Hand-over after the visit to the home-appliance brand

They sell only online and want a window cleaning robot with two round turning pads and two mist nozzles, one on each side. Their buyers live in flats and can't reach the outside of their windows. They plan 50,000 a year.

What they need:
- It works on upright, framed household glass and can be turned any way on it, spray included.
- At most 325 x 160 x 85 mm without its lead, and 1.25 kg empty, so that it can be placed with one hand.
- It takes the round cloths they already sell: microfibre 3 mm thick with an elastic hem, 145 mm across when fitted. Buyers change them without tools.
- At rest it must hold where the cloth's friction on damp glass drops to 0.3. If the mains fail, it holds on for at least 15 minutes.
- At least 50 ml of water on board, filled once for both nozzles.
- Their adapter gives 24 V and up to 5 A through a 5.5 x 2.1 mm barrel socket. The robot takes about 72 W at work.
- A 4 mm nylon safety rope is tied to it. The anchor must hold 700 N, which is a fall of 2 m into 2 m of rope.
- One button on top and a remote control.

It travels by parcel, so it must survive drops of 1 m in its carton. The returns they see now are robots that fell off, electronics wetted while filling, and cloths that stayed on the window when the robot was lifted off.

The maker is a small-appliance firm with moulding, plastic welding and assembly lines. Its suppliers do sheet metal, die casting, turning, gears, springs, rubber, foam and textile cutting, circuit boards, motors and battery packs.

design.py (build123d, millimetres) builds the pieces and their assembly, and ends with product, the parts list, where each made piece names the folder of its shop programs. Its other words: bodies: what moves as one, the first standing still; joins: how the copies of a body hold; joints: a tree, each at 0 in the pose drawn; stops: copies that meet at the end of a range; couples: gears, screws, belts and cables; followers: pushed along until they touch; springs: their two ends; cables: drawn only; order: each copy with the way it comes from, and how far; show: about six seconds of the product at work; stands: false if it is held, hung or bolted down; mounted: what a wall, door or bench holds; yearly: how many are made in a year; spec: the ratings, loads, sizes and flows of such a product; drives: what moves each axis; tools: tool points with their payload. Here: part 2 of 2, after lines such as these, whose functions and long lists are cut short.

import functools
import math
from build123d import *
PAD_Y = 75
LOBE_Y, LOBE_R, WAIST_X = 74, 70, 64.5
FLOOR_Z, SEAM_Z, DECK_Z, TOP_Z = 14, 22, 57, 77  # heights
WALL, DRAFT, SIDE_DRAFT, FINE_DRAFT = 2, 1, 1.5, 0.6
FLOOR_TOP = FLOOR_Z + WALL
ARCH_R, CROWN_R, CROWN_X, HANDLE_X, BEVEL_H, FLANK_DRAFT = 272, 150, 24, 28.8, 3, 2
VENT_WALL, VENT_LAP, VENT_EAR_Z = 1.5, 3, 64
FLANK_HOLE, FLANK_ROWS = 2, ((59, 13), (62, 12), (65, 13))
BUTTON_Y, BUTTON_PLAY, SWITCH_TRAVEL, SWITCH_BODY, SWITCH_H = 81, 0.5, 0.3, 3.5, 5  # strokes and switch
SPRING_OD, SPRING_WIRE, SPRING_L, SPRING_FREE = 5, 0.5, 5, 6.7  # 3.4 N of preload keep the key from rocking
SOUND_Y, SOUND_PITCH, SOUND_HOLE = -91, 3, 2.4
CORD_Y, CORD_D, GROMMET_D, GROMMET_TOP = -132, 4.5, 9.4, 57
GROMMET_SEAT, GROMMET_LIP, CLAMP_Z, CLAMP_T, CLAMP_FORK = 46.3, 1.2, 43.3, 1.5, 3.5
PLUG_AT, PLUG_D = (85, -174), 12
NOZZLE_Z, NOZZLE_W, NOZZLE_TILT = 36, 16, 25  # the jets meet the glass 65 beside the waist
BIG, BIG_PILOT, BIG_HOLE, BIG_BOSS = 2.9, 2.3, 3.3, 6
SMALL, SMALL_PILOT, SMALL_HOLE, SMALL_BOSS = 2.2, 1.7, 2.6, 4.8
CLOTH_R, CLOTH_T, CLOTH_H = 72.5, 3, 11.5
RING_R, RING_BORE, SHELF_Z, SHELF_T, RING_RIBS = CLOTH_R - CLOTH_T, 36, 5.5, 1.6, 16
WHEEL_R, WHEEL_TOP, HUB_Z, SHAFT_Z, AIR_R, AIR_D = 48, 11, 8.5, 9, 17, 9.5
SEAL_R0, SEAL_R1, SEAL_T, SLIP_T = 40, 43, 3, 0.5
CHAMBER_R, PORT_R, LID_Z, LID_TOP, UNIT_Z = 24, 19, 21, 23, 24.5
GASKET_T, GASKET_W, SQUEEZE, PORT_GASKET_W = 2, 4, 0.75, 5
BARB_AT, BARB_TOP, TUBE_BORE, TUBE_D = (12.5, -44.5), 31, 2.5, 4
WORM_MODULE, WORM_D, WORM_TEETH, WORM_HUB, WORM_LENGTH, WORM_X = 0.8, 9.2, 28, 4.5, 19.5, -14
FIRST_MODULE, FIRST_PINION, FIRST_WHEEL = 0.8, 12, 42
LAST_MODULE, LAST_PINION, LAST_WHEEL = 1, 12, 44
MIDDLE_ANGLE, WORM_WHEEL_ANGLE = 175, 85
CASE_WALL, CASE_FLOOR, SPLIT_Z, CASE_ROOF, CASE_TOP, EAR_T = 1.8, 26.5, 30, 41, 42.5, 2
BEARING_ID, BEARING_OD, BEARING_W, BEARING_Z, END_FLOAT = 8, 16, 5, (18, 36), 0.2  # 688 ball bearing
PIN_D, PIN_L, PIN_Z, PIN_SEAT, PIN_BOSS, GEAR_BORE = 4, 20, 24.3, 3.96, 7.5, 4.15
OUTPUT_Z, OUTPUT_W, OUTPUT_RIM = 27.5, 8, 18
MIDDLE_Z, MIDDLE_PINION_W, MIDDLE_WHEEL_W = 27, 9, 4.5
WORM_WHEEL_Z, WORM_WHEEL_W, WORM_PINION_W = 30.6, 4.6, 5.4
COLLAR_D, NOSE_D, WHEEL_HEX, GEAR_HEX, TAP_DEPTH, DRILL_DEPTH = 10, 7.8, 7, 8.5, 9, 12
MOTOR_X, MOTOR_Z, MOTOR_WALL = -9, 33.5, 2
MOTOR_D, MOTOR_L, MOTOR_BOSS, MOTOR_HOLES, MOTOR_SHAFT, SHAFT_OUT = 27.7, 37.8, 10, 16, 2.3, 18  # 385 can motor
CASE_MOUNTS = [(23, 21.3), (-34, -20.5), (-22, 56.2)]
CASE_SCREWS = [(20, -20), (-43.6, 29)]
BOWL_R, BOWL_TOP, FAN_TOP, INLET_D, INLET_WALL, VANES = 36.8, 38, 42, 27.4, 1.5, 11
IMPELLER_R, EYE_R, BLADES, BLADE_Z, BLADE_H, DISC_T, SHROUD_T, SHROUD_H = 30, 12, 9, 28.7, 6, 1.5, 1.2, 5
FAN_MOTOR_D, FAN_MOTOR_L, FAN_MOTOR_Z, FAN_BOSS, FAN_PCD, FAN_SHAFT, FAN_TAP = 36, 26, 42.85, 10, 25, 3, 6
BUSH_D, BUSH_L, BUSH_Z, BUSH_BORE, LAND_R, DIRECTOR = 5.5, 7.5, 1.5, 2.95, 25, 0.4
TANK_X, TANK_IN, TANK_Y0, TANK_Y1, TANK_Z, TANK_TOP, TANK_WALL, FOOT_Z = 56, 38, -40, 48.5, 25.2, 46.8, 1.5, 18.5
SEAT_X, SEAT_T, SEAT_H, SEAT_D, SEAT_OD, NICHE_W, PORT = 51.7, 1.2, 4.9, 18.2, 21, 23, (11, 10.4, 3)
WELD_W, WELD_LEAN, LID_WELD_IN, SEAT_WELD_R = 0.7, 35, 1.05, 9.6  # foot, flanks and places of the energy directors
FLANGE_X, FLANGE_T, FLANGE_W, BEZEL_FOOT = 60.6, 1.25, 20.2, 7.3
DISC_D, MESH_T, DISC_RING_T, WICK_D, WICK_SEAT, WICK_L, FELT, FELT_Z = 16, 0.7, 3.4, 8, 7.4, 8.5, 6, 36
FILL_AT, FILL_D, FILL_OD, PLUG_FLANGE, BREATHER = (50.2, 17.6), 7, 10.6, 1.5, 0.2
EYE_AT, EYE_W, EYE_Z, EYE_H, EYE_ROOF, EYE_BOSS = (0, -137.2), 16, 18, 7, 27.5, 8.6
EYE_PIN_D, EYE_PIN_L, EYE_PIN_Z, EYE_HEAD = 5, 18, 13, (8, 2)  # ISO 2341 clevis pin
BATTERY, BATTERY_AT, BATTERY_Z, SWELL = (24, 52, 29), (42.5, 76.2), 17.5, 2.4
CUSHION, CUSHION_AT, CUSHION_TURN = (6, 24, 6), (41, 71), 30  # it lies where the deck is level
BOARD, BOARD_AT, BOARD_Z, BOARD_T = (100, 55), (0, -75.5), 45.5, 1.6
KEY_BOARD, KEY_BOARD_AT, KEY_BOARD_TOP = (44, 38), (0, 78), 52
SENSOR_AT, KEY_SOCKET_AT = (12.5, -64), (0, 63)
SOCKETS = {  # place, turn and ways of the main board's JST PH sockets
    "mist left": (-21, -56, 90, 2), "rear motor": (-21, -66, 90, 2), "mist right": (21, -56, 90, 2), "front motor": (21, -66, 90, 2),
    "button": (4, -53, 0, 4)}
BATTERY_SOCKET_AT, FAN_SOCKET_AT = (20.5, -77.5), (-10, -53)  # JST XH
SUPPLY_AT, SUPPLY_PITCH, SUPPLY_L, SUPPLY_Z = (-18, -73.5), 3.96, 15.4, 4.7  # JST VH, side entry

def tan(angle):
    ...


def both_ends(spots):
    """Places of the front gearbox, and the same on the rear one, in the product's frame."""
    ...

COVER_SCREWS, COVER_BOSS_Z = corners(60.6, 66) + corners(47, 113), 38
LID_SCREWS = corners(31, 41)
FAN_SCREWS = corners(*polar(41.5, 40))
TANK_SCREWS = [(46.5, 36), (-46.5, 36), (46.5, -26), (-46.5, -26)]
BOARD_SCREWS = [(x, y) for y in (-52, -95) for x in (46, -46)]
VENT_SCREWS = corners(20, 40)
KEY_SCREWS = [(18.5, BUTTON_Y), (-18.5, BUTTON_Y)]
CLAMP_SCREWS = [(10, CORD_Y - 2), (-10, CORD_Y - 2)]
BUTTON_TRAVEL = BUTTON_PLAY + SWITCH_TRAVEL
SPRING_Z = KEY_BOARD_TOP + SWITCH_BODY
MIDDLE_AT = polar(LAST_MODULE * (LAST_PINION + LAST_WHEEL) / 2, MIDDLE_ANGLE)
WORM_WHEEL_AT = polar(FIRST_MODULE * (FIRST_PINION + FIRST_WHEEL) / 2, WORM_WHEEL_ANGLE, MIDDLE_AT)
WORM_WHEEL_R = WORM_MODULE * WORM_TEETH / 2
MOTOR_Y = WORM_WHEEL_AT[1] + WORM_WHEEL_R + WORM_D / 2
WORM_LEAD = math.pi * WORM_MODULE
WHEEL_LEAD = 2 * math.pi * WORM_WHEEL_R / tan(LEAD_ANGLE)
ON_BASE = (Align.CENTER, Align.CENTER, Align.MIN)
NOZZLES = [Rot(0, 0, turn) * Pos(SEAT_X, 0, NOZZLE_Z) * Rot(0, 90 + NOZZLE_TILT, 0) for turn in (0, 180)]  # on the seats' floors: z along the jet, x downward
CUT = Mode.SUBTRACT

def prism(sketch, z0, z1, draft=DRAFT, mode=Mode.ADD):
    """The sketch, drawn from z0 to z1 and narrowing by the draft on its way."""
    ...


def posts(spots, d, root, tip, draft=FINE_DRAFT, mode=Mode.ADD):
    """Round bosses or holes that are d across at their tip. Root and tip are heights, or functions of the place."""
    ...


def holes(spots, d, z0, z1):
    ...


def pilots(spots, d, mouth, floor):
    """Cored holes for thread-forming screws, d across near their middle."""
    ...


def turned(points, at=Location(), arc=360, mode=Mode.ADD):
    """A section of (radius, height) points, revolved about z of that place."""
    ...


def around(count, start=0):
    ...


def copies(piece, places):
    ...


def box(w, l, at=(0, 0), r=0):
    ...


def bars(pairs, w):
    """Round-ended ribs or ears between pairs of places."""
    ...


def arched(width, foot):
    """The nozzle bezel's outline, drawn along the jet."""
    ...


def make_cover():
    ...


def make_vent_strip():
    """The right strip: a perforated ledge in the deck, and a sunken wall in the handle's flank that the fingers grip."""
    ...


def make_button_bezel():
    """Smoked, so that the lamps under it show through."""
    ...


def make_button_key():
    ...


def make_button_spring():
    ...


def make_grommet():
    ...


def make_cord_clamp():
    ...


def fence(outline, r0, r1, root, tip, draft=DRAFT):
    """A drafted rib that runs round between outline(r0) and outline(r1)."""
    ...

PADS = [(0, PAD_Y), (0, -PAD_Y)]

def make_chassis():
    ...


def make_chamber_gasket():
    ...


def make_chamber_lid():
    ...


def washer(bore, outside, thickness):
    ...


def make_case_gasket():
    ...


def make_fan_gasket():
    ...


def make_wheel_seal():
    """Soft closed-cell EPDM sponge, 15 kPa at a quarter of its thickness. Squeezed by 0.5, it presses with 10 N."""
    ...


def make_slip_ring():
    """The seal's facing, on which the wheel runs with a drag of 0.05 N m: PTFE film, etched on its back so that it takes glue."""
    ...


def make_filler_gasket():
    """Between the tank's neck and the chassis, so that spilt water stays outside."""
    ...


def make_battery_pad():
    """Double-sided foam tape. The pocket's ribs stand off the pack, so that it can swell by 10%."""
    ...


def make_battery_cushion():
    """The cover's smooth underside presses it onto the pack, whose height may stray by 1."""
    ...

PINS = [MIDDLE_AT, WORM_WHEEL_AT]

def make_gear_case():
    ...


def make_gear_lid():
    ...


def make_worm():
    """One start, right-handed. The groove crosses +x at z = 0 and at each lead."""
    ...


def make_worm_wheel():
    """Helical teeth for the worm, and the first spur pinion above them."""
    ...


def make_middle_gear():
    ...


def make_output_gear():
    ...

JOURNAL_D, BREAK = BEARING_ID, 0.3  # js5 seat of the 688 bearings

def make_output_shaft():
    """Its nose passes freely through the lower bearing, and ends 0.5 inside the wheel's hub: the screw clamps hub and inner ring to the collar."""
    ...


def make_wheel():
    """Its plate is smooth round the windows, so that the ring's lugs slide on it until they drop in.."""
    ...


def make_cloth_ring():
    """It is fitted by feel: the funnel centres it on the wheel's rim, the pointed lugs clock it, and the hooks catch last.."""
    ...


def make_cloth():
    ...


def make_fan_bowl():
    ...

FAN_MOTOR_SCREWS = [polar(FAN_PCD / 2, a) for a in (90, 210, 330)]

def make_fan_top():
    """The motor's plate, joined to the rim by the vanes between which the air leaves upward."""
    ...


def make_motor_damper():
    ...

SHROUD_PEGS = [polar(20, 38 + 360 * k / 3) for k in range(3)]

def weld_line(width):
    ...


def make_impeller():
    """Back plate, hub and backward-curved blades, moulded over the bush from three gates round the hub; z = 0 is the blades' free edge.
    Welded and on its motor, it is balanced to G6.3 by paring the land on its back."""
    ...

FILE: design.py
def make_impeller_bush():
    """Knurled outside, and pressed onto the motor's knurled shaft."""
    with BuildPart() as p:
        r = BUSH_BORE / 2
        turned([(r, 0), (BUSH_D / 2, 0), (BUSH_D / 2, BUSH_L), (r + BREAK, BUSH_L), (r, BUSH_L - BREAK)])
    return p.part


def make_impeller_shroud():
    """Its neck runs in the bowl's inlet with a narrow gap."""
    with BuildPart() as p:
        neck = EYE_R + SHROUD_T
        turned([(EYE_R, -SHROUD_H), (neck - 0.1, -SHROUD_H), (neck, -SHROUD_T - 0.4), (neck + 0.4, -SHROUD_T), (IMPELLER_R, -SHROUD_T), (IMPELLER_R, 0), (EYE_R + 0.8, 0), (EYE_R + 0.1, -0.8)])
        for turn in around(BLADES):
            prism(weld_line(0.8).moved(turn), 0, -DIRECTOR, 20, CUT)  # the energy directors melt in these grooves
        holes(SHROUD_PEGS, 1.9, -SHROUD_T, 0)
    return p.part


# Tank and nozzles

def u_shape(outer, inner, y0, y1, r_outer, r_inner, r_end):
    with BuildSketch() as s:
        Polygon((-outer, y0), (-inner, y0), (-inner, y1[0]), (inner, y1[0]), (inner, y0), (outer, y0), (outer, y1[1]), (-outer, y1[1]), align=None)
        for y, r in ((y1[1], r_outer), (y1[0], r_inner), (y0, r_end)):
            fillet(s.vertices().filter_by(lambda v: abs(v.Y - y) < 0.01), r)
    return s.sketch


def tank_outline(inset):
    return u_shape(TANK_X - inset, TANK_IN + inset, TANK_Y0 + inset, (TANK_IN + inset, TANK_Y1 - inset), 8 - inset, 12 + inset, 5 - inset)


def niche(depth):
    """The slanted recess for a nozzle, or all that lies up to so deep behind it."""
    with BuildPart() as p:
        for z in (-SEAT_T - depth, 20):
            with BuildSketch(Plane.XY.offset(z)):
                Rectangle(50, NICHE_W + 2 * depth + 2 * z * tan(1.5))
        loft()
    return [p.part.moved(nozzle) for nozzle in NOZZLES]


FELT_IN, NECK_Z = TANK_IN + TANK_WALL + 0.35, FLOOR_TOP + GASKET_T - SQUEEZE
WELD_TIP = WELD_W - 2 * DIRECTOR * tan(WELD_LEAN)
FELT_PEGS = [(0, FELT_IN + FELT / 2)] + [(k * (FELT_IN + FELT / 2), y) for k in (1, -1) for y in (-30, 24)]


def port(play):
    """The opening in the slanted wall, which the two halves of a straight-pull mould can form."""
    with BuildPart() as p:
        prism(box(PORT[0] - play, PORT[1] - play, r=PORT[2]), -SEAT_T, -SEAT_T - TANK_WALL, 0)
    return p.part


def make_tank():
    with BuildPart() as room:
        prism(tank_outline(TANK_WALL), TANK_TOP, TANK_Z + TANK_WALL, 0.75)
        add(niche(TANK_WALL), mode=CUT)
    with BuildPart() as p:
        prism(tank_outline(0), TANK_TOP, TANK_Z, 0.75)
        add([room.part, *niche(0), *copies(port(0), NOZZLES)], mode=CUT)
        posts(TANK_SCREWS, SMALL_BOSS, TANK_Z, FOOT_Z)
        posts([FILL_AT], FILL_OD, TANK_Z, NECK_Z)
        posts(FELT_PEGS, 2, TANK_Z + TANK_WALL, FELT_Z)
        pilots(TANK_SCREWS, SMALL_PILOT, FOOT_Z, TANK_Z)
        posts([FILL_AT], FILL_D, TANK_Z + TANK_WALL, NECK_Z, mode=CUT)
    return p.part


def make_nozzle_seat():
    """Welded into the tank's port. The wick is squeezed in its floor, and the felt behind it presses it onto the disc."""
    with BuildPart() as p:
        r = SEAT_D / 2
        turned([(0, -SEAT_T), (SEAT_OD / 2, -SEAT_T), (SEAT_OD / 2 - 0.1, SEAT_H), (r + 0.3, SEAT_H), (r, SEAT_H - 0.4), (r, DISC_RING_T), (r - 0.05, 0), (0, 0)])
        add(port(0.2))
        flank = [(WELD_W / 2, -SEAT_T), (WELD_TIP / 2, -SEAT_T - DIRECTOR)]  # energy director, which melts into the tank's wall
        turned([(SEAT_WELD_R + half, z) for half, z in flank] + [(SEAT_WELD_R - half, z) for half, z in flank[::-1]])
        holes([(0, 0)], WICK_SEAT, -SEAT_T - TANK_WALL, 0)
        prism(box(4, 3, (-r, 0)), (DISC_RING_T + MESH_T) / 2, SEAT_H, 0, CUT)  # way for the disc's wires, on its dry side
    return p.part


def make_tank_lid():
    with BuildPart() as p:
        add(fence(lambda g: tank_outline(-g), -TANK_WALL - 1.1, -TANK_WALL - 0.1, TANK_TOP, TANK_TOP - 1.2))
        for k in (1, -1):
            prism(box(10, NICHE_W + 4, (k * TANK_X, 0)), TANK_TOP, TANK_TOP - 1.2, mode=CUT)
        prism(tank_outline(0), TANK_TOP, TANK_TOP + TANK_WALL)
        # Energy director, which melts into the tank's rim all round
        add(fence(lambda g: tank_outline(-g), -LID_WELD_IN - WELD_TIP / 2, -LID_WELD_IN + WELD_W / 2, TANK_TOP, TANK_TOP - DIRECTOR, WELD_LEAN))
        posts(FELT_PEGS, 2, TANK_TOP, FELT_Z + FELT - 0.6)
    return p.part


def make_felt_strip():
    """It reaches the water however the robot is turned on the glass, and feeds both wicks."""
    with BuildPart() as p:
        r = 12 + FELT_IN - TANK_IN
        prism(u_shape(FELT_IN + FELT, FELT_IN, TANK_Y0 + 3, (FELT_IN, FELT_IN + FELT), r + FELT, r, 2), 0, FELT, 0)
    return p.part


def make_disc_ring():
    """It seals by its rim, which is squeezed by 15% between disc and seat."""
    r, lip = DISC_D / 2, (DISC_RING_T - MESH_T) / 2
    with BuildPart() as p:
        turned([(r - 1.3, 0), (SEAT_D / 2 + 0.2, 0), (SEAT_D / 2 + 0.2, DISC_RING_T), (r - 1.3, DISC_RING_T), (r - 0.5, DISC_RING_T - lip), (r, DISC_RING_T - lip), (r, lip), (r - 0.5, lip)])
        prism(box(4, 2.4, (-r, 0)), DISC_RING_T - lip, DISC_RING_T, 0, CUT)  # way for the disc's wires, on its dry side
    return p.part


def between(x0, x1):
    """What lies between two upright planes along the waist, as seen from the right nozzle."""
    return Solid.make_box(x1 - x0, 200, 200, Plane((x0, -100, NOZZLE_Z - 100))).moved(NOZZLES[0].inverse())


THROAT_R, THROAT_Z, FLARE, HORN_L = 3.2, 4.5, 13, 16


def horn(wall, mode=Mode.ADD):
    turned([(0, THROAT_Z), (THROAT_R + wall, THROAT_Z), (THROAT_R + wall + HORN_L * tan(FLARE), THROAT_Z + HORN_L), (0, THROAT_Z + HORN_L)], mode=mode)


def make_nozzle_bezel():
    """A stop for the disc's ring, with a face that lies in the shell's side. Its shoulder sits on the seat's rim, and the cover shuts in its flange."""
    r, far = SEAT_D / 2 + 0.04, THROAT_Z + HORN_L
    with BuildPart() as face:
        add(arched(NOZZLE_W, BEZEL_FOOT))
        add(between(FLANGE_X + FLANGE_T, WAIST_X - 0.4), mode=Mode.INTERSECT)
    with BuildPart() as flange:
        add(arched(FLANGE_W, FLANGE_W / 2))
        add(between(FLANGE_X, FLANGE_X + FLANGE_T), mode=Mode.INTERSECT)
    with BuildPart() as p:
        turned([(r - 1.6, DISC_RING_T), (r - 0.3, DISC_RING_T), (r, DISC_RING_T + 0.3), (r, SEAT_H), (r + 0.6, SEAT_H), (r + 0.8, far), (r - 1.8, far)])
        horn(1)
        add(between(0, FLANGE_X), mode=Mode.INTERSECT)
        add([flange.part, face.part])
        horn(0, CUT)
    return p.part


def make_fill_plug():
    """It passes through the chassis and seals in the tank's neck."""
    r, top = FILL_D / 2, NECK_Z - FLOOR_Z + 4.5
    with BuildPart() as p:
        prism(bars([((0, 0), (6, 0))], FILL_OD - 1), -PLUG_FLANGE, 0, 0)  # flange and pull tab
        turned([(0, 0), (r + 0.35, 0), (r + 0.35, top - 1), (r - 0.3, top), (0, top)])
        turned([(0, -0.7), (r - 1.4, -0.7), (r - 1.3, top), (0, top)], mode=CUT)
        holes([(0, 0)], BREATHER, -PLUG_FLANGE, 0)  # lets air in as the water is used, and holds 1.4 kPa of water back
    return p.part


# Boards

def board(size, at, screws):
    with BuildPart() as p:
        prism(box(*size, r=3), 0, BOARD_T, 0)
        holes([(x - at[0], y - at[1]) for x, y in screws], 2.7, 0, BOARD_T)
    return p.part


def make_main_board():
    with BuildPart() as p:
        add(board(BOARD, BOARD_AT, BOARD_SCREWS))
        holes([(SUPPLY_AT[0] - BOARD_AT[0] + k * SUPPLY_PITCH / 2, SUPPLY_AT[1] - BOARD_AT[1]) for k in (1, -1)], 1.7, 0, BOARD_T)  # pins of the JST VH socket
    return p.part


def make_button_board():
    return board(KEY_BOARD, KEY_BOARD_AT, KEY_SCREWS)


# Bought parts

def make_screw(d, length, head, height, tapping=True):
    point, tip = (0.8 * d, 0.1 * d) if tapping else (0.12 * d, 0.38 * d)
    with BuildPart() as p:
        turned([(0, -length), (tip, -length), (d / 2, point - length), (d / 2, 0), (head / 2, 0), (head / 2, height / 2), (0.31 * head, height), (0, height)])
        for w, l in ((0.5 * head, 0.12 * head), (0.12 * head, 0.5 * head)):
            prism(box(w, l), 0.4 * height, height, 0, CUT)
    return p.part


def make_pin(d, length):
    with BuildPart() as p:
        Cylinder(d / 2, length, align=ON_BASE)
        chamfer(p.edges().filter_by(GeomType.CIRCLE), 0.4)
    return p.part


def make_rope_pin():
    with BuildPart() as p:
        r, (head, high) = EYE_PIN_D / 2, EYE_HEAD
        turned([(0, 0), (r - 0.5, 0), (r, 0.8), (r, EYE_PIN_L), (head / 2, EYE_PIN_L), (head / 2, EYE_PIN_L + high - 0.5), (head / 2 - 0.5, EYE_PIN_L + high), (0, EYE_PIN_L + high)])
    return p.part


ARMATURE_D, MAGNET_D = 17, 14


def make_drive_motor():
    """385 can motor; its face is z = 0."""
    with BuildPart() as p:
        r, boss, bore = MOTOR_D / 2, MOTOR_BOSS / 2, MOTOR_SHAFT / 2 + 0.05
        turned([(bore, 2.5), (boss - 0.4, 2.5), (boss, 2.1), (boss, 0), (r - 1, 0), (r, -1), (r, -MOTOR_L), (boss, -MOTOR_L), (boss, -MOTOR_L - 2.5), (bore, -MOTOR_L - 2.5)])
        holes([(0, k * MOTOR_HOLES / 2) for k in (1, -1)], 2.5, 0, -4.5)
        holes([(0, 0)], ARMATURE_D + 1, -6, 6 - MOTOR_L)
        for k in (1, -1):
            prism(box(2.8, 0.5, (0, k * 10)), -MOTOR_L, -MOTOR_L - 4, 0)
    return p.part


def make_shaft(d, z0, z1):
    with BuildPart() as p:
        posts([(0, 0)], d, z0, z1, 0)
        chamfer(p.edges().filter_by(GeomType.CIRCLE), 0.2)
    return p.part


def make_rotor(d, z0, z1, core, c0, c1):
    with BuildPart() as p:
        add(make_shaft(d, z0, z1))
        posts([(0, 0)], core, c0, c1, 0)
    return p.part


def make_fan_motor():
    with BuildPart() as p:
        r, bore = FAN_MOTOR_D / 2, FAN_SHAFT / 2 + 0.05
        turned([(bore, -2.5), (FAN_BOSS / 2, -2.5), (FAN_BOSS / 2, 0), (r, 0), (r, FAN_MOTOR_L - 3), (r - 1, FAN_MOTOR_L - 2), (6, FAN_MOTOR_L - 2), (6, FAN_MOTOR_L), (bore, FAN_MOTOR_L)])
        holes(FAN_MOTOR_SCREWS, 3, 0, FAN_TAP)
        holes([(0, 0)], MAGNET_D + 1, 5, FAN_MOTOR_L - 5)
        prism(box(9, 4, (0, -r)), 10, 14, 0)  # outlet of the leads
    return p.part


def make_battery():
    with BuildPart() as p:
        Box(*BATTERY, align=ON_BASE)
        fillet(p.edges(), 1.5)
    return p.part


def make_mist_disc():
    with BuildPart() as p:
        turned([(0, 0), (DISC_D / 2, 0), (DISC_D / 2, MESH_T), (4, MESH_T), (4, 0.2), (0, 0.4)])
    return p.part


PLUG_H = 8


def make_socket(ways, pitch=2, depth=4.5, height=6):
    length = (ways - 1) * pitch + pitch + 1.9
    with BuildPart() as p:
        prism(box(length, depth), 0, height, 0)
        prism(box(length - 0.4, depth - 1), height, height + PLUG_H - 6, 0)
        prism(box(length - 3.5, 1, (0, depth / 2 - 0.5)), height, height + 1, 0)
    return p.part


def make_supply_socket():
    with BuildPart() as p:
        prism(box(SUPPLY_PITCH + 3.9, 6, (0, -2)), 0, 8.5, 0)
        prism(box(SUPPLY_PITCH + 3.9, SUPPLY_L - 5, (0, -(SUPPLY_L + 5) / 2)), 1, 8.3, 0)
        prism(box(4, 10, (0, -8)), 8.3, 10, 0)
    return p.part


SENSOR_H, BUZZER_H = 9, 8.5


def make_pressure_sensor():
    with BuildPart() as p:
        prism(box(7, 7), 0, 3.5, 0)
        posts([(0, 0)], 3, 3.5, SENSOR_H)
        holes([(0, 0)], 1, 3.5, SENSOR_H)
    return p.part


def make_tube():
    """It arches from the chamber's nipple over the edge of the main board, down onto the sensor."""
    (x, y0), y1, top = BARB_AT, SENSOR_AT[1], BOARD_Z + BOARD_T + SENSOR_H
    with BuildPart() as p:
        with BuildLine(Plane.YZ.offset(x)):
            Line((y0, BARB_TOP - 5), (y0, top))
            ThreePointArc((y0, top), ((y0 + y1) / 2, top + (y0 - y1) / 2), (y1, top))
            Line((y1, top), (y1, top - 4.5))
        with BuildSketch(Plane.XY.offset(BARB_TOP - 5)), Locations(BARB_AT):
            Circle(TUBE_D / 2)
            Circle(TUBE_BORE / 2, mode=CUT)
        sweep()
    return p.part


def make_dc_plug():
    """5.5 x 2.1 barrel with a locking collar; the cord enters at z = 0."""
    with BuildPart() as p:
        r = PLUG_D / 2
        turned([(0, 0), (3.2, 0), (4, 10), (r, 12), (r, 27), (4.5, 27), (4.5, 28), (r, 28), (r, 35), (2.75, 35), (2.75, 44.5), (1.05, 44.5), (1.05, 35), (0, 35)])
    return p.part


def make_buzzer():
    with BuildPart() as p:
        Cylinder(6, BUZZER_H, align=ON_BASE)
        holes([(0, 0)], 2, BUZZER_H - 1.5, BUZZER_H)
    return p.part


def make_switch():
    with BuildPart() as p:
        prism(box(6, 6), 0, SWITCH_BODY, 0)
        holes([(0, 0)], 3.6, 2, SWITCH_BODY)
    return p.part


def meshed(turn, driver, follower, line):
    """The turn at which a gear meshes with its neighbour, from which it lies in the direction line."""
    return line + 180 + 180 / follower - (turn - line) * driver / follower


MIDDLE_TURN = meshed(0, LAST_WHEEL, LAST_PINION, MIDDLE_ANGLE)
WORM_WHEEL_TURN = meshed(MIDDLE_TURN, FIRST_WHEEL, FIRST_PINION, WORM_WHEEL_ANGLE)
TOOTH_X = WORM_WHEEL_AT[0] - WORM_WHEEL_R * math.radians(WORM_WHEEL_TURN + 360 * (MOTOR_Z - WORM_WHEEL_Z) / WHEEL_LEAD - 90)
WORM_TURN = -90 - 360 * (WORM_X - TOOTH_X) / WORM_LEAD
ENDS = [Pos(0, PAD_Y), Pos(0, -PAD_Y) * Rot(0, 0, 180)]
ALONG_MOTOR = Rot(0, -90, 0)
UPWARD = Rot(180, 0, 0)
BOARD_TOP = BOARD_Z + BOARD_T


def up(z):
    return Pos(0, 0, z)


def sockets(ways):
    return [Pos(x, y, BOARD_TOP) * Rot(0, 0, turn) for x, y, turn, n in SOCKETS.values() if n == ways]


def at_ends(piece, *places):
    return copies(piece, [end * place for end in ENDS for place in places or [Location()]])


def screws(piece, spots, z, way=Location()):
    return copies(piece, [Pos(x, y, z) * way for x, y in spots])


if __name__ == "__main__":
    big_short, big_long, small = make_screw(BIG, 9.5, 5.5, 2.4), make_screw(BIG, 13, 5.5, 2.4), make_screw(SMALL, 6.5, 4.2, 1.8)
    motor_at = Pos(MOTOR_X, MOTOR_Y, MOTOR_Z) * ALONG_MOTOR
    motor_seats = [motor_at * Pos(0, k * MOTOR_HOLES / 2, MOTOR_WALL) for k in (1, -1)]
    disc_z = (DISC_RING_T - MESH_T) / 2
    assembly = Compound(children=[
        Location() * make_chassis(),  # Chassis-1
        Location() * make_cover(),  # Cover-1
        *copies(make_vent_strip(), around(2)),  # Vent strip
        Location() * make_button_bezel(),  # Button bezel-1
        Location() * make_button_key(),  # Button key-1
        Pos(0, CORD_Y, CLAMP_Z - 0.3) * make_grommet(),  # Cord grommet-1
        Pos(0, CORD_Y, CLAMP_Z - CLAMP_T) * make_cord_clamp(),  # Cord clamp-1
        up(FLOOR_TOP) * make_chamber_gasket(),  # Chamber gasket-1
        Location() * make_chamber_lid(),  # Chamber lid-1
        *at_ends(make_case_gasket(), up(LID_TOP)),  # Case gasket
        *at_ends(make_gear_case()),  # Gear case
        *at_ends(make_gear_lid()),  # Gear lid
        *at_ends(make_drive_motor(), motor_at),  # Drive motor
        *at_ends(make_rotor(MOTOR_SHAFT, -MOTOR_L - 3, SHAFT_OUT, ARMATURE_D, 6.2 - MOTOR_L, -6.2), motor_at),  # Drive rotor
        *at_ends(make_worm(), Pos(WORM_X, MOTOR_Y, MOTOR_Z) * ALONG_MOTOR * Rot(0, 0, WORM_TURN % 360)),  # Worm
        *at_ends(make_worm_wheel(), Pos(*WORM_WHEEL_AT, WORM_WHEEL_Z) * Rot(0, 0, WORM_WHEEL_TURN)),  # Worm wheel
        *at_ends(make_middle_gear(), Pos(*MIDDLE_AT, MIDDLE_Z) * Rot(0, 0, MIDDLE_TURN)),  # Middle gear
        *at_ends(make_output_gear(), up(OUTPUT_Z)),  # Output gear
        *at_ends(make_output_shaft(), up(SHAFT_Z)),  # Output shaft
        *at_ends(make_pin(PIN_D, PIN_L), *[Pos(*at, PIN_Z) for at in PINS]),  # Gear pin
        *at_ends(washer(BEARING_ID, 10.6, BEARING_W), *map(up, BEARING_Z)),  # Bearing inner
        *at_ends(washer(11, BEARING_OD, BEARING_W), *map(up, BEARING_Z)),  # Bearing outer
        *at_ends(make_wheel_seal(), up(WHEEL_TOP + SLIP_T)),  # Wheel seal
        *at_ends(make_slip_ring(), up(WHEEL_TOP)),  # Slip ring
        *at_ends(make_wheel()),  # Wheel
        *at_ends(make_cloth_ring()),  # Cloth ring
        *at_ends(make_cloth()),  # Cloth
        up(LID_TOP) * make_fan_gasket(),  # Fan gasket-1
        Location() * make_fan_bowl(),  # Fan bowl-1
        Location() * make_fan_top(),  # Fan top-1
        up(FAN_TOP) * make_motor_damper(),  # Motor damper-1
        up(FAN_MOTOR_Z) * make_fan_motor(),  # Fan motor-1
        up(FAN_MOTOR_Z) * make_rotor(FAN_SHAFT, BLADE_Z + BUSH_Z + 0.3 - FAN_MOTOR_Z, FAN_MOTOR_L - 0.5, MAGNET_D, 5.2, FAN_MOTOR_L - 5.2),  # Fan rotor-1
        up(BLADE_Z) * make_impeller(),  # Impeller-1
        up(BLADE_Z + BUSH_Z) * make_impeller_bush(),  # Impeller bush-1
        up(BLADE_Z) * make_impeller_shroud(),  # Impeller shroud-1
        Location() * make_tank(),  # Tank-1
        Location() * make_tank_lid(),  # Tank lid-1
        up(FELT_Z) * make_felt_strip(),  # Felt strip-1
        *copies(make_nozzle_seat(), NOZZLES),  # Nozzle seat
        *copies(make_shaft(WICK_D, 0, WICK_L), [n * up(disc_z - WICK_L) for n in NOZZLES]),  # Wick
        *copies(make_disc_ring(), NOZZLES),  # Disc ring
        *copies(make_mist_disc(), [n * up(disc_z) for n in NOZZLES]),  # Mist disc
        *copies(make_nozzle_bezel(), NOZZLES),  # Nozzle bezel
        Pos(*FILL_AT, FLOOR_TOP) * make_filler_gasket(),  # Filler gasket-1
        Pos(*FILL_AT, FLOOR_Z) * make_fill_plug(),  # Fill plug-1
        Pos(*BATTERY_AT, FLOOR_TOP) * make_battery_pad(),  # Battery pad-1
        Pos(*BATTERY_AT, BATTERY_Z) * make_battery(),  # Battery-1
        Pos(*CUSHION_AT, BATTERY_Z + BATTERY[2]) * Rot(0, 0, CUSHION_TURN) * make_battery_cushion(),  # Battery cushion-1
        Pos(*BOARD_AT, BOARD_Z) * make_main_board(),  # Main board-1
        Pos(*KEY_BOARD_AT, KEY_BOARD_TOP - BOARD_T) * make_button_board(),  # Button board-1
        Pos(*SUPPLY_AT, BOARD_TOP) * make_supply_socket(),  # Supply socket-1
        Pos(*FAN_SOCKET_AT, BOARD_TOP) * make_socket(4, 2.5, 5.8, 7),  # Fan socket-1
        *copies(make_socket(2), sockets(2)),  # Two-way socket
        Pos(*BATTERY_SOCKET_AT, BOARD_TOP) * Rot(0, 0, 90) * make_socket(3, 2.5, 5.8, 7),  # Three-way socket-1
        *copies(make_socket(4), sockets(4) + [Pos(*KEY_SOCKET_AT, KEY_BOARD_TOP)]),  # Four-way socket
        Pos(*SENSOR_AT, BOARD_TOP) * make_pressure_sensor(),  # Pressure sensor-1
        Location() * make_tube(),  # Pressure tube-1
        Pos(0, SOUND_Y, BOARD_TOP) * make_buzzer(),  # Buzzer-1
        Pos(*PLUG_AT, PLUG_D / 2) * Rot(0, 90, 0) * make_dc_plug(),  # Cord plug-1
        Pos(0, BUTTON_Y, KEY_BOARD_TOP) * make_switch(),  # Switch-1
        Pos(0, BUTTON_Y, KEY_BOARD_TOP) * make_shaft(3.5, 2 + SWITCH_TRAVEL, SWITCH_H),  # Switch plunger-1
        Pos(0, BUTTON_Y, SPRING_Z) * make_button_spring(),  # Button spring-1
        Pos(*EYE_AT, EYE_PIN_Z) * make_rope_pin(),  # Rope pin-1
        *screws(big_short, COVER_SCREWS, COVER_BOSS_Z - WALL, UPWARD),  # Cover screw
        *screws(big_long, both_ends(CASE_MOUNTS), SPLIT_Z + EAR_T),  # Gearbox screw
        *screws(big_long, FAN_SCREWS, BOWL_TOP + EAR_T),  # Fan screw
        *screws(small, both_ends(CASE_SCREWS), SPLIT_Z + EAR_T),  # Case screw
        *screws(small, LID_SCREWS, LID_TOP),  # Chamber screw
        *screws(small, TANK_SCREWS, FOOT_Z - WALL, UPWARD),  # Tank screw
        *screws(small, BOARD_SCREWS, BOARD_TOP),  # Board screw
        *screws(small, KEY_SCREWS, KEY_BOARD_TOP - BOARD_T, UPWARD),  # Button screw
        *screws(small, VENT_SCREWS, VENT_EAR_Z - VENT_WALL, UPWARD),  # Vent screw
        *screws(small, CLAMP_SCREWS, CLAMP_Z - CLAMP_T, UPWARD),  # Clamp screw
        *at_ends(washer(2.7, 6, 0.5), *motor_seats),  # Motor washer
        *at_ends(make_screw(2.5, 6, 5, 2.1, False), *[seat * up(0.5) for seat in motor_seats]),  # Motor screw
        *screws(washer(3.2, 7, 0.5), FAN_MOTOR_SCREWS, FAN_TOP - WALL, UPWARD),  # Fan motor washer
        *screws(make_screw(3, 8, 5.6, 2.4, False), FAN_MOTOR_SCREWS, FAN_TOP - WALL - 0.5, UPWARD),  # Fan motor screw
        *at_ends(washer(4.3, 12, 1), up(HUB_Z - 1)),  # Wheel washer
        *at_ends(washer(4.3, 9, 0.5), up(HUB_Z - 1.5)),  # Spring washer
        *screws(make_screw(4, 8, 8, 3.1, False), PADS, HUB_Z - 1.5, UPWARD),  # Wheel screw
    ])


# The product

def names(piece, count):
    return [f"{piece}-{k + 1}" for k in range(count)]


def made(material, finish, **more):
    return {"material": material, "finish": finish, **more}


def bought(name, finish, material, grams, **more):
    return {"bought": name, "finish": finish, "material": material, "grams": grams, **more}


def tapped(spots, d, pitch, z0, z1):
    return [{"male": False, "d": d, "pitch": pitch, "from": [x, y, z0], "to": [x, y, z1]} for x, y in spots]


WHITE, BLACK, GREY, NATURAL = "#f4f3f1 plastic", "#161616 plastic", "#505254 plastic", "#e8e4d4 plastic"
DRIVE_MOTOR = "RS-385 DC motor 24 V 5400 rpm 10 mNm 0.45 A with knurled shaft"
FAN_MOTOR = "brushless fan motor 24 V 55 W 22000 rpm, full speed from 14 V and 18500 rpm from 12 V, with speed-holding driver, ball bearings and knurled shaft"
SWITCH = "tactile push switch 6 x 6 x 5, 12 V 50 mA"
PIECES = {
    "Chassis": made("ABS", BLACK),
    "Cover": made("ABS", WHITE),
    "Vent strip": made("ABS", "#3c3d3f plastic"),
    "Button bezel": made("PC", "#5c5c60 plastic"),
    "Button key": made("ABS", GREY),
    "Button spring": made("stainless steel 304", "stainless steel"),
    "Cord grommet": made("TPE", "black rubber"),
    "Cord clamp": made("ABS", BLACK),
    "Chamber gasket": made("foam", "#303030 foam"),
    "Chamber lid": made("ABS", "#4a4d52 plastic"),
    "Case gasket": made("foam", "#303030 foam"),
    "Gear case": made("PA6-GF30", "#2a2a2a plastic"),
    "Gear lid": made("PA6-GF30", "#2a2a2a plastic"),
    "Worm": made("brass C360", "brass"),
    "Worm wheel": made("acetal (POM)", NATURAL),
    "Middle gear": made("sintered bronze", "bronze"),
    "Output gear": made("acetal (POM)", NATURAL),
    "Output shaft": made("stainless steel 303", "stainless steel", threads=tapped([(0, 0)], 4, 0.7, 0, TAP_DEPTH)),
    "Wheel seal": made("foam", "#303030 foam"),
    "Slip ring": made("PTFE", NATURAL),
    "Wheel": made("PC-ABS", BLACK),
    "Cloth ring": made("acetal (POM)", BLACK),
    "Cloth": made("fabric", "#b4b4b4 fabric"),
    "Fan gasket": made("foam", "#303030 foam"),
    "Fan bowl": made("PC-ABS", "#4a4d52 plastic"),
    "Fan top": made("PC-ABS", "#4a4d52 plastic"),
    "Motor damper": made("rubber NBR", "black rubber"),
    "Impeller": made("PA6-GF30", BLACK),
    "Impeller bush": made("brass C360", "brass"),
    "Impeller shroud": made("PA6-GF30", BLACK),
    "Tank": made("ABS", "#cfe0ea plastic"),
    "Tank lid": made("ABS", "#cfe0ea plastic"),
    "Nozzle seat": made("ABS", "#cfe0ea plastic"),
    "Felt strip": made("felt", "white felt"),
    "Disc ring": made("silicone", "white rubber"),
    "Nozzle bezel": made("ABS", "#3c3d3f plastic"),
    "Fill plug": made("silicone", "#505254 rubber"),
    "Filler gasket": made("foam", "#303030 foam"),
    "Battery pad": made("foam", "#303030 foam"),
    "Battery cushion": made("foam", "#303030 foam"),
    "Main board": made("FR4", "green"),
    "Button board": made("FR4", "green"),
}
for name, piece in PIECES.items():
    piece["folder"] = name.lower().replace(" ", "_")

PIECES |= {
    "Drive motor": bought(DRIVE_MOTOR, "zinc steel", "steel", 48, threads=tapped([(0, k * MOTOR_HOLES / 2) for k in (1, -1)], 2.5, 0.45, 0, -4.5)),
    "Drive rotor": bought(DRIVE_MOTOR, "steel", "steel", 22),
    "Fan motor": bought(FAN_MOTOR, "aluminium", "steel", 85, threads=tapped(FAN_MOTOR_SCREWS, 3, 0.5, 0, FAN_TAP)),
    "Fan rotor": bought(FAN_MOTOR, "steel", "steel", 20),
    "Bearing inner": {"bought": "BEARING 688"},
    "Bearing outer": {"bought": "BEARING 688"},
    "Gear pin": {"bought": "ISO2338 4x20"},
    "Rope pin": bought("clevis pin ISO 2341 A 5 x 18, stainless", "stainless steel", "stainless steel", 3.5),
    "Wick": bought("cotton wick stick 8 x 8.5", "white felt", "felt", 0.15),
    "Mist disc": bought("piezo mesh mist disc 16 mm 110 kHz 1.5 W with leads", "stainless steel", "stainless steel", 1),
    "Battery": bought("lithium battery pack 4S 14.8 V 750 mAh 5C with protection, balancing and thermistor", "#2456b4 plastic", "plastic", 72),
    "Supply socket": bought("JST VH side-entry socket with plug, 2 ways, 10 A", NATURAL, "PA6", 1.5),
    "Fan socket": bought("JST XH socket with plug, 4 ways, 3 A", NATURAL, "PA6", 0.7),
    "Two-way socket": bought("JST PH socket with plug, 2 ways, 2 A", NATURAL, "PA6", 0.3),
    "Three-way socket": bought("JST XH socket with plug, 3 ways, 3 A", NATURAL, "PA6", 0.6),
    "Four-way socket": bought("JST PH socket with plug, 4 ways, 2 A", NATURAL, "PA6", 0.5),
    "Pressure sensor": bought("XGZP6859D gauge pressure sensor -10 kPa 3.3 V", BLACK, "plastic", 0.5),
    "Pressure tube": bought("silicone tube 2.5 x 4", "white rubber", "silicone", 0.6, tube=TUBE_D),
    "Cord plug": bought("DC plug 5.5 x 2.1 with locking collar, 24 V 5 A, solder type", BLACK, "plastic", 8),
    "Buzzer": bought("magnetic buzzer 12 x 8.5, 3.3 V 30 mA", BLACK, "plastic", 2),
    "Switch": bought(SWITCH, BLACK, "plastic", 0.2),
    "Switch plunger": bought(SWITCH, BLACK, "plastic", 0.05),
    "Cover screw": {"bought": "TAPPING 2.9x9.5"},
    **{f"{use} screw": {"bought": "TAPPING 2.9x13"} for use in ("Gearbox", "Fan")},
    **{f"{use} screw": {"bought": "TAPPING 2.2x6.5"} for use in ("Case", "Chamber", "Tank", "Board", "Button", "Vent", "Clamp")},
    "Motor washer": {"bought": "DIN137 M2.5"},
    "Motor screw": {"bought": "ISO7045 M2.5x6"},
    "Fan motor washer": {"bought": "DIN137 M3"},
    "Fan motor screw": {"bought": "ISO7045 M3x8"},
    "Wheel washer": bought("large washer ISO 7093, 4.3 x 12 x 1", "zinc steel", "steel", 0.8),
    "Spring washer": {"bought": "DIN137 M4"},
    "Wheel screw": {"bought": "ISO7045 M4x8"},
}

BODIES = {"fan": ["Fan rotor-1", "Impeller-1", "Impeller bush-1", "Impeller shroud-1"], "button": ["Button key-1"], "switch": ["Switch plunger-1"]}
JOINTS = [{"name": "fan", "type": "hinge", "on": "body", "moves": "fan", "at": [0, 0, BLADE_Z], "axis": [0, 0, -1]},
          *[{"name": body, "type": "slide", "on": "body", "moves": body, "at": [0, BUTTON_Y, KEY_BOARD_TOP + SWITCH_H], "axis": [0, 0, -1], "range": [0, travel]}
            for body, travel in (("button", BUTTON_TRAVEL), ("switch", SWITCH_TRAVEL))]]
DRIVES = [{"joint": "fan", "by": ["Fan motor-1", "Fan rotor-1"], "rated": 0.02, "peak": 0.03, "speed": 22000 * 6}]
JOINS = [["Impeller bush-1", "Fan rotor-1", "press"], ["Impeller-1", "Impeller bush-1", "overmould"], ["Impeller shroud-1", "Impeller-1", "weld"],
         ["Tank lid-1", "Tank-1", "weld"], ["Fill plug-1", "Tank-1", "press"],
         ["Switch-1", "Button board-1", "solder"], ["Four-way socket-2", "Button board-1", "solder"],
         ["Pressure tube-1", "Chamber lid-1", "press"], ["Pressure tube-1", "Pressure sensor-1", "press"],
         ["Battery pad-1", "Chassis-1", "glue"], ["Battery-1", "Battery pad-1", "glue"], ["Battery cushion-1", "Battery-1", "glue"]]
ON_MAIN_BOARD = ["Supply socket-1", *names("Two-way socket", 4), "Three-way socket-1", "Four-way socket-1", "Fan socket-1", "Pressure sensor-1", "Buzzer-1"]
JOINS += [[part, "Main board-1", "solder"] for part in ON_MAIN_BOARD]
COUPLES, GEARBOXES, NOZZLE_STEPS, PAD_STEPS = [], [], [], []


def put(what, way=(0, 0, 1), travel=70, **more):
    return {"put": [what] if isinstance(what, str) else what, "from": list(way), "travel": travel, **more}


BELOW = (0, 0, -1)
for n, (end, k) in enumerate((("front", 1), ("rear", -1)), 1):
    lower, upper = 2 * n - 1, 2 * n
    pair = lambda piece: [f"{piece}-{lower}", f"{piece}-{upper}"]
    place = lambda x, y, z: [k * x, k * (PAD_Y + y), z]
    pad, middle, worm_wheel, motor = (f"{end} {part}" for part in ("pad", "middle gear", "worm wheel", "motor"))
    BODIES |= {pad: [f"{p}-{n}" for p in ("Output shaft", "Output gear", "Wheel", "Cloth ring", "Cloth", "Wheel washer", "Spring washer", "Wheel screw")] + pair("Bearing inner"),
               middle: [f"Middle gear-{n}"], worm_wheel: [f"Worm wheel-{n}"], motor: [f"Drive rotor-{n}", f"Worm-{n}"]}
    JOINTS += [{"name": body, "type": "hinge", "on": "body", "moves": body, "at": at, "axis": axis} for body, at, axis in (
        (pad, place(0, 0, OUTPUT_Z), [0, 0, 1]), (middle, place(*MIDDLE_AT, MIDDLE_Z), [0, 0, 1]),
        (worm_wheel, place(*WORM_WHEEL_AT, WORM_WHEEL_Z), [0, 0, 1]), (motor, place(WORM_X, MOTOR_Y, MOTOR_Z), [-k, 0, 0]))]
    COUPLES += [{"follows": middle, "drive": pad, "ratio": -LAST_WHEEL / LAST_PINION, "between": [f"Middle gear-{n}", f"Output gear-{n}"]},
                {"follows": worm_wheel, "drive": middle, "ratio": -FIRST_WHEEL / FIRST_PINION, "between": [f"Worm wheel-{n}", f"Middle gear-{n}"]},
                {"follows": motor, "drive": worm_wheel, "ratio": -WORM_TEETH, "between": [f"Worm-{n}", f"Worm wheel-{n}"]}]
    # 10 mN m at 5400 rpm through 359:1, at an efficiency of 0.42 with 2 g of synthetic grease on worm and teeth; the bridges' limit of 0.65 A gives the peak.
    # At 2.8 kPa a pad is pressed on with 35 N at a radius of 63. With its seal it takes 1.15 N m to spin at a friction of 0.5, and 1.45 at 0.63.
    DRIVES.append({"joint": pad, "by": [f"Drive motor-{n}", f"Drive rotor-{n}"], "rated": 1.5, "peak": 2.4, "speed": 90})
    JOINS += [[f"Worm-{n}", f"Drive rotor-{n}", "press"], [f"Output gear-{n}", f"Output shaft-{n}", "press"], [f"Cloth ring-{n}", f"Wheel-{n}", "snap"],
              [f"Bearing outer-{lower}", f"Gear case-{n}", "press"], [f"Bearing outer-{upper}", f"Gear lid-{n}", "press"], [f"Wheel seal-{n}", "Chassis-1", "glue"],
              [f"Slip ring-{n}", f"Wheel seal-{n}", "glue"],
              *[[pin, f"Gear {half}-{n}", "press"] for pin in pair("Gear pin") for half in ("case", "lid")],
              *[[ring, f"Output shaft-{n}", "press"] for ring in pair("Bearing inner")],
              [f"Nozzle seat-{n}", "Tank-1", "weld"], *[[f"{part}-{n}", f"Nozzle seat-{n}", "press"] for part in ("Disc ring", "Nozzle bezel", "Wick")]]
    GEARBOXES.append({"group": f"{end} gearbox", "steps": [
        {"group": f"{end} motor with worm", "steps": [put([f"Drive motor-{n}", f"Drive rotor-{n}"]), put(f"Worm-{n}", (-k, 0, 0))]},
        {"group": f"{end} shaft", "steps": [put(f"Output shaft-{n}"), put(f"Output gear-{n}")]},
        {"group": f"{end} lid", "steps": [put(f"Gear lid-{n}"), put([f"Bearing outer-{upper}", f"Bearing inner-{upper}"], BELOW)]},
        put(f"Gear case-{n}"), put(f"@{end} motor with worm"),
        *[{"put": pair(part), "path": [[-6.5 * k, 0, 0], [0, 0, 40]]} for part in ("Motor washer", "Motor screw")],
        put([f"Bearing outer-{lower}", f"Bearing inner-{lower}"]), put(pair("Gear pin")), put(f"@{end} shaft"),
        put(f"Worm wheel-{n}", travel=20, lead=WHEEL_LEAD, at=place(*WORM_WHEEL_AT, WORM_WHEEL_Z)), put(f"Middle gear-{n}"),
        put(f"@{end} lid"), put(pair("Case screw"))]})
    jet = (k * math.cos(math.radians(NOZZLE_TILT)), 0, -math.sin(math.radians(NOZZLE_TILT)))
    NOZZLE_STEPS += [put(f"Nozzle seat-{n}", jet), put(f"Wick-{n}", jet), {"group": f"nozzle {n}", "steps": [put(f"Disc ring-{n}"), put(f"Mist disc-{n}", jet)]},
                     put(f"@nozzle {n}", jet), put(f"Nozzle bezel-{n}", jet)]
    PAD_STEPS += [*[put(f"{part}-{n}", BELOW) for part in ("Wheel seal", "Slip ring", "Wheel", "Wheel washer", "Spring washer", "Wheel screw")],
                  {"group": f"{end} cloth", "steps": [put(f"Cloth ring-{n}"), put(f"Cloth-{n}", BELOW)]}, put(f"@{end} cloth", BELOW)]

ORDER = [
    put("Chassis-1"), put("Rope pin-1"), put("Chamber gasket-1"), put("Chamber lid-1"), put(names("Chamber screw", 4)), put([*names("Case gasket", 2), "Fan gasket-1"]),
    *GEARBOXES, put("@front gearbox"), put("@rear gearbox"), put(names("Gearbox screw", 6)),
    put("Fan bowl-1"),
    {"group": "impeller", "steps": [put("Impeller bush-1"), put("Impeller-1", BELOW), put("Impeller shroud-1", BELOW)]},
    {"group": "fan", "steps": [put("Fan top-1"), put("Motor damper-1"), put(["Fan motor-1", "Fan rotor-1"]), put(names("Fan motor washer", 3), BELOW),
                               put(names("Fan motor screw", 3), BELOW), put("@impeller", BELOW)]},
    put("@fan"), put(names("Fan screw", 4)),
    {"group": "tank", "steps": [put("Tank-1"), put("Felt strip-1"), put("Tank lid-1"), *NOZZLE_STEPS]},
    put("Filler gasket-1"), put("@tank"), put(names("Tank screw", 4), BELOW), put("Battery pad-1"), put("Battery-1"), put("Battery cushion-1"),
    {"group": "main board", "steps": [put("Main board-1"), put(ON_MAIN_BOARD)]}, put("@main board"), put(names("Board screw", 4)), put("Pressure tube-1"),
    {"group": "button board", "steps": [put("Button board-1"), put(["Switch-1", "Switch plunger-1"]), put("Four-way socket-2")]},
    {"group": "cover", "steps": [
        put("Cover-1"), put(names("Vent strip", 2), BELOW), put(names("Vent screw", 4), BELOW), put("Button bezel-1", BELOW), put("Button key-1", BELOW),
        put("Button spring-1", BELOW), put("@button board", BELOW), put(names("Button screw", 2), BELOW),
        put("Cord grommet-1", BELOW), put("Cord clamp-1", BELOW), put(names("Clamp screw", 2), BELOW)]},
    put("@cover"), put(names("Cover screw", 8), BELOW), put("Fill plug-1", BELOW), *PAD_STEPS, put("Cord plug-1")]


def all_copies(steps):
    return [name for step in steps for name in (all_copies(step["steps"]) if "group" in step else step["put"]) if name[0] != "@"]


MOVING = [name for body in BODIES.values() for name in body]
BODIES = {"rear pad": BODIES.pop("rear pad"), "body": [name for name in all_copies(ORDER) if name not in MOVING], **BODIES}
next(joint for joint in JOINTS if joint["name"] == "rear pad").update(on="rear pad", moves="body", axis=[0, 0, -1])


def cable(d, finish, points):
    """A run through the corner points, rounded at each of them."""
    points, through = [Vector(p) for p in points], []
    ways = [(b - a).normalized() for a, b in zip(points, points[1:])]
    stops = [(points[0], ways[0])]
    for corner, a, b in zip(points[1:], ways, ways[1:]):
        reach = 3.2 * d * tan(a.get_angle(b) / 2)
        stops += [(corner - a * reach, a), (corner + b * reach, b)]
    for at, way in stops + [(points[-1], ways[-1])]:
        if not through or math.dist(through[-1][1], at) > 0.5:
            through.append(["body", [round(v, 2) for v in at], [round(v, 3) for v in way]])
    return {"d": d, "finish": f"{finish} rubber", "through": through}


def harness(d, colours, run):
    """Wires side by side. run: (x, y, z) of the middle, the axis along which they lie beside each other, and their pitch if it isn't d."""
    def place(k, x, y, z, side, pitch=d + 0.05):
        return Vector(x, y, z) + Vector(*(side == axis for axis in "xyz")) * pitch * (k - (len(colours) - 1) / 2)
    return [cable(d, colour, [place(k, *stop) for stop in run]) for k, colour in enumerate(colours)]


def into(socket, side, rise=4.4, pitch=2, top=BOARD_TOP + PLUG_H):
    """The last two stops of a harness, down into its plug."""
    x, y = SOCKETS[socket][:2] if isinstance(socket, str) else socket
    return [(x, y, top + rise, side, pitch), (x, y, top, side, pitch)]


# Rails: LEAD, 24 V 5 A from the outside adapter, through the cord, two wires of 0.5 mm2, J1 (VH, 10 A), a 5 A fuse and a diode to VBUS.
#        The loads take 2.9 A at work, and 4 A with all at their peak at once: fan 2.3, pads 1.3, charger 0.25, discs 0.12, logic 0.05.
#        VBAT, 14.8 V 2.2 A from the battery on J2 (XH, 3 A), through the switch Q3 and a second diode to VBUS when the mains fail. The fan alone runs on,
#        at 18500 rpm and 2 kPa down to 12.5 V: 50 N hold the 12 N from a friction of 0.24, and 20 minutes at 25.5 W take 8.5 of the pack's 11.1 Wh.
#        A long press on the button latches Q3 on or off. Switched off, the pack feeds only its protection and the sleeping charger, 0.05 mA.
#        The charger U5 gives 0.3 A, then 16.8 V within 1%; it ends the charge and reads the pack's thermistor by itself.
#        +3V3, 0.3 A from a step-down converter on VBUS, for controller, gyroscope, suction sensor, radio, buzzer and lamps.
# Fan motor: 1.75 A at work, 2.3 A at most, from VBUS to its own driver, with PWM and speed signal, on J7 (XH, 3 A) and four wires of 0.35 mm2.
# Pad motors: 0.45 A, 0.65 A peak, from the bridges U3 and U4, on J3 and J4 (PH, 2 A) and two wires of 0.2 mm2 each.
# Mist discs: 60 mA each from the halves of bridge U6, on J5 and J6.
# Button and lamps: J8; on a short press the controller halts the pad drives and leaves the fan running. Suction sensor: a tube from the chamber.
TERMINAL_X, TERMINAL_Y, TERMINAL_Z = MOTOR_X + MOTOR_L + 2.5, PAD_Y + MOTOR_Y, MOTOR_Z + 1.4
DISC_WIRE = [(NOZZLES[0] * Pos(-r, 0, (DISC_RING_T + MESH_T + 1) / 2)).position for r in (DISC_D / 2 - 1, SEAT_OD / 2 + 1.5)]
PAIR, XH_TOP = ("red", "black"), BOARD_TOP + PLUG_H + 1
CABLES = [
    {"d": CORD_D, "finish": "black rubber", "through": [
        ["body", [0, CORD_Y, CLAMP_Z - CLAMP_T], [0, 0, 1]], ["body", [0, CORD_Y, GROMMET_TOP - 0.5], [0, 0, 1]], ["body", [5, CORD_Y - 13.5, GROMMET_TOP + 14], [0.5, -0.87, 0]],
        ["body", [17, CORD_Y - 24, GROMMET_TOP + 11], [0.8, -0.45, -0.4]], ["body", [50, CORD_Y - 37, 34], [0.55, -0.15, -0.8]], ["body", [*PLUG_AT, PLUG_D / 2], [1, 0, 0]]]},
    *harness(1.7, PAIR, [(0, CORD_Y, CLAMP_Z - CLAMP_T, "y"), (0, CORD_Y, 35.5, "y"), (-17, CORD_Y + 1, 35.5, "y"), (-17, CORD_Y + 1, 45.2, "y"), (-16, -119, 48.7, "x", -1.75),
                         (-16, -108, 48.8, "x", -1.75), *[(SUPPLY_AT[0], SUPPLY_AT[1] - SUPPLY_L - out, BOARD_TOP + SUPPLY_Z, "x", -SUPPLY_PITCH) for out in (6, 0)]]),
    *harness(1.4, ("red", "black", "blue", "yellow"), [(0, -FAN_MOTOR_D / 2 - 2, FAN_MOTOR_Z + 12, "x"), (0, -27, FAN_MOTOR_Z + 12, "x"), (-10, -42, XH_TOP + 5, "x", 2),
                                                       *into(FAN_SOCKET_AT, "x", 5, 2.5, XH_TOP)]),
    *harness(1, ("red", "black", "white", "blue"), [*into("button", "x", 7)[::-1], (4, -42, 63, "x"), (2, -22, 71, "x"), (0, 22, 71, "x"), (0, 50, 66, "x"),
                                                    *into(KEY_SOCKET_AT, "x", 4.2, 2, KEY_BOARD_TOP + PLUG_H)]),
    *harness(1.2, PAIR, [(-TERMINAL_X, -TERMINAL_Y, TERMINAL_Z, "y", 20), (-TERMINAL_X, -TERMINAL_Y, 47.2, "y", 15), (-25, -98, 50.2, "x"), (-24.9, -91, 51.5, "x"),
                         (-23.5, -83, 58.2, "x"), (-23.3, -74, 59.8, "x"), *into("rear motor", "y", 4.8)]),
    *harness(1.2, PAIR, [(TERMINAL_X, TERMINAL_Y, TERMINAL_Z, "y", 20), (TERMINAL_X, TERMINAL_Y, 45, "y", 20), (27, 97, 48.4, "x"), (24, 62, 47.6, "x"), (22, 48, 55, "x"),
                         (21.5, -10, 55, "x"), (16.5, -30, 56, "x"), (16.5, -57, 60.5, "x"), *into("front motor", "y", 5.2)]),
    *harness(1.4, ("red", "white", "black"), [(33, 60, BATTERY_Z + BATTERY[2], "x"), (33, 60, 50.5, "x"), (22, 36, 50.2, "x"), (21.5, -10, 50.2, "x"), (16.8, -32, 52.5, "z"),
                                              (17.3, -56, 52.5, "z"), (17, -69.5, 52.5, "z"), (11, -74, XH_TOP + 4.6, "y", 2.5), *into(BATTERY_SOCKET_AT, "y", 4.6, 2.5, XH_TOP)]),
    *[wire for k, side in ((1, "right"), (-1, "left")) for wire in harness(1, PAIR, [
        *[(k * at.X, 0, at.Z, "y") for at in DISC_WIRE], (k * 58, 0, 49.6, "y"), (k * 47, -8, 49.6, "y"),
        (k * 21.5, -45, 49.6, "x"), (k * 21.5, -47.5, 59.2, "x"), *into(f"mist {side}", "y", 4.1)])],
]

product = {
    "name": "Twin-pad window cleaning robot with two mist nozzles",
    "yearly": 50000,
    "pieces": PIECES,
    "bodies": BODIES,
    "joins": JOINS,
    "joints": JOINTS,
    "stops": [{"joint": "button", "at": 0, "between": ["Button key-1", "Button bezel-1"]},
              {"joint": "button", "at": BUTTON_TRAVEL, "between": ["Button key-1", "Switch plunger-1"]},
              {"joint": "switch", "at": SWITCH_TRAVEL, "between": ["Switch plunger-1", "Switch-1"]}],
    "followers": [{"joint": "switch", "between": ["Switch plunger-1", "Button key-1"], "toward": -1}],
    "springs": [{"copy": "Button spring-1", "from": ["body", [0, BUTTON_Y, SPRING_Z]], "to": ["button", [0, BUTTON_Y, SPRING_Z + SPRING_L]]}],
    "couples": COUPLES,
    "drives": DRIVES,
    "tools": [{"on": "Cloth-1", "at": [0, PAD_Y, 0], "payload_kg": 0}, {"on": "Tank-1", "at": [0, 0, NOZZLE_Z], "payload_kg": 0.06}],  # the wiping pad, and the water
    "cables": CABLES,
    "order": ORDER,
    "stands": False,
    "mounted": ["Cloth-2"],
    "show": [{"move": {"button": BUTTON_TRAVEL}, "seconds": 0.3}, {"move": {"button": 0, "fan": 720}, "seconds": 0.6},
             *[{"move": {"rear pad": 22 * side, "front pad": 115 * side, "fan": 360 * turns}, "seconds": seconds, "steady": True}
               for side, turns, seconds in ((1, 8, 1.3), (-1, 20, 2.6), (0, 26, 1.3))]],
    "spec": {"size": [2 * CLOTH_R, 2 * (PAD_Y + CLOTH_R), TOP_Z],  # without cord and plug
             "grams": 1100, "volts": 24, "watts": 72,
             # From under each wheel to the inside of a vent strip. The 0.03 bar is a suction
             "flows": [{"of": "air", "bar": 0.03, "in": [AIR_R, k * PAD_Y, SHELF_Z], "out": [k * (CROWN_X - 2), 0, FLANK_ROWS[1][0]], "bore": 3} for k in (1, -1)],
             "loads": [{"on": "Rope pin-1", "newtons": 700, "way": [0, -1, 0], "at": [*EYE_AT, EYE_Z + EYE_H / 2]}]},  # a fall of 2 m into 2 m of rope, with both pads off the glass
}
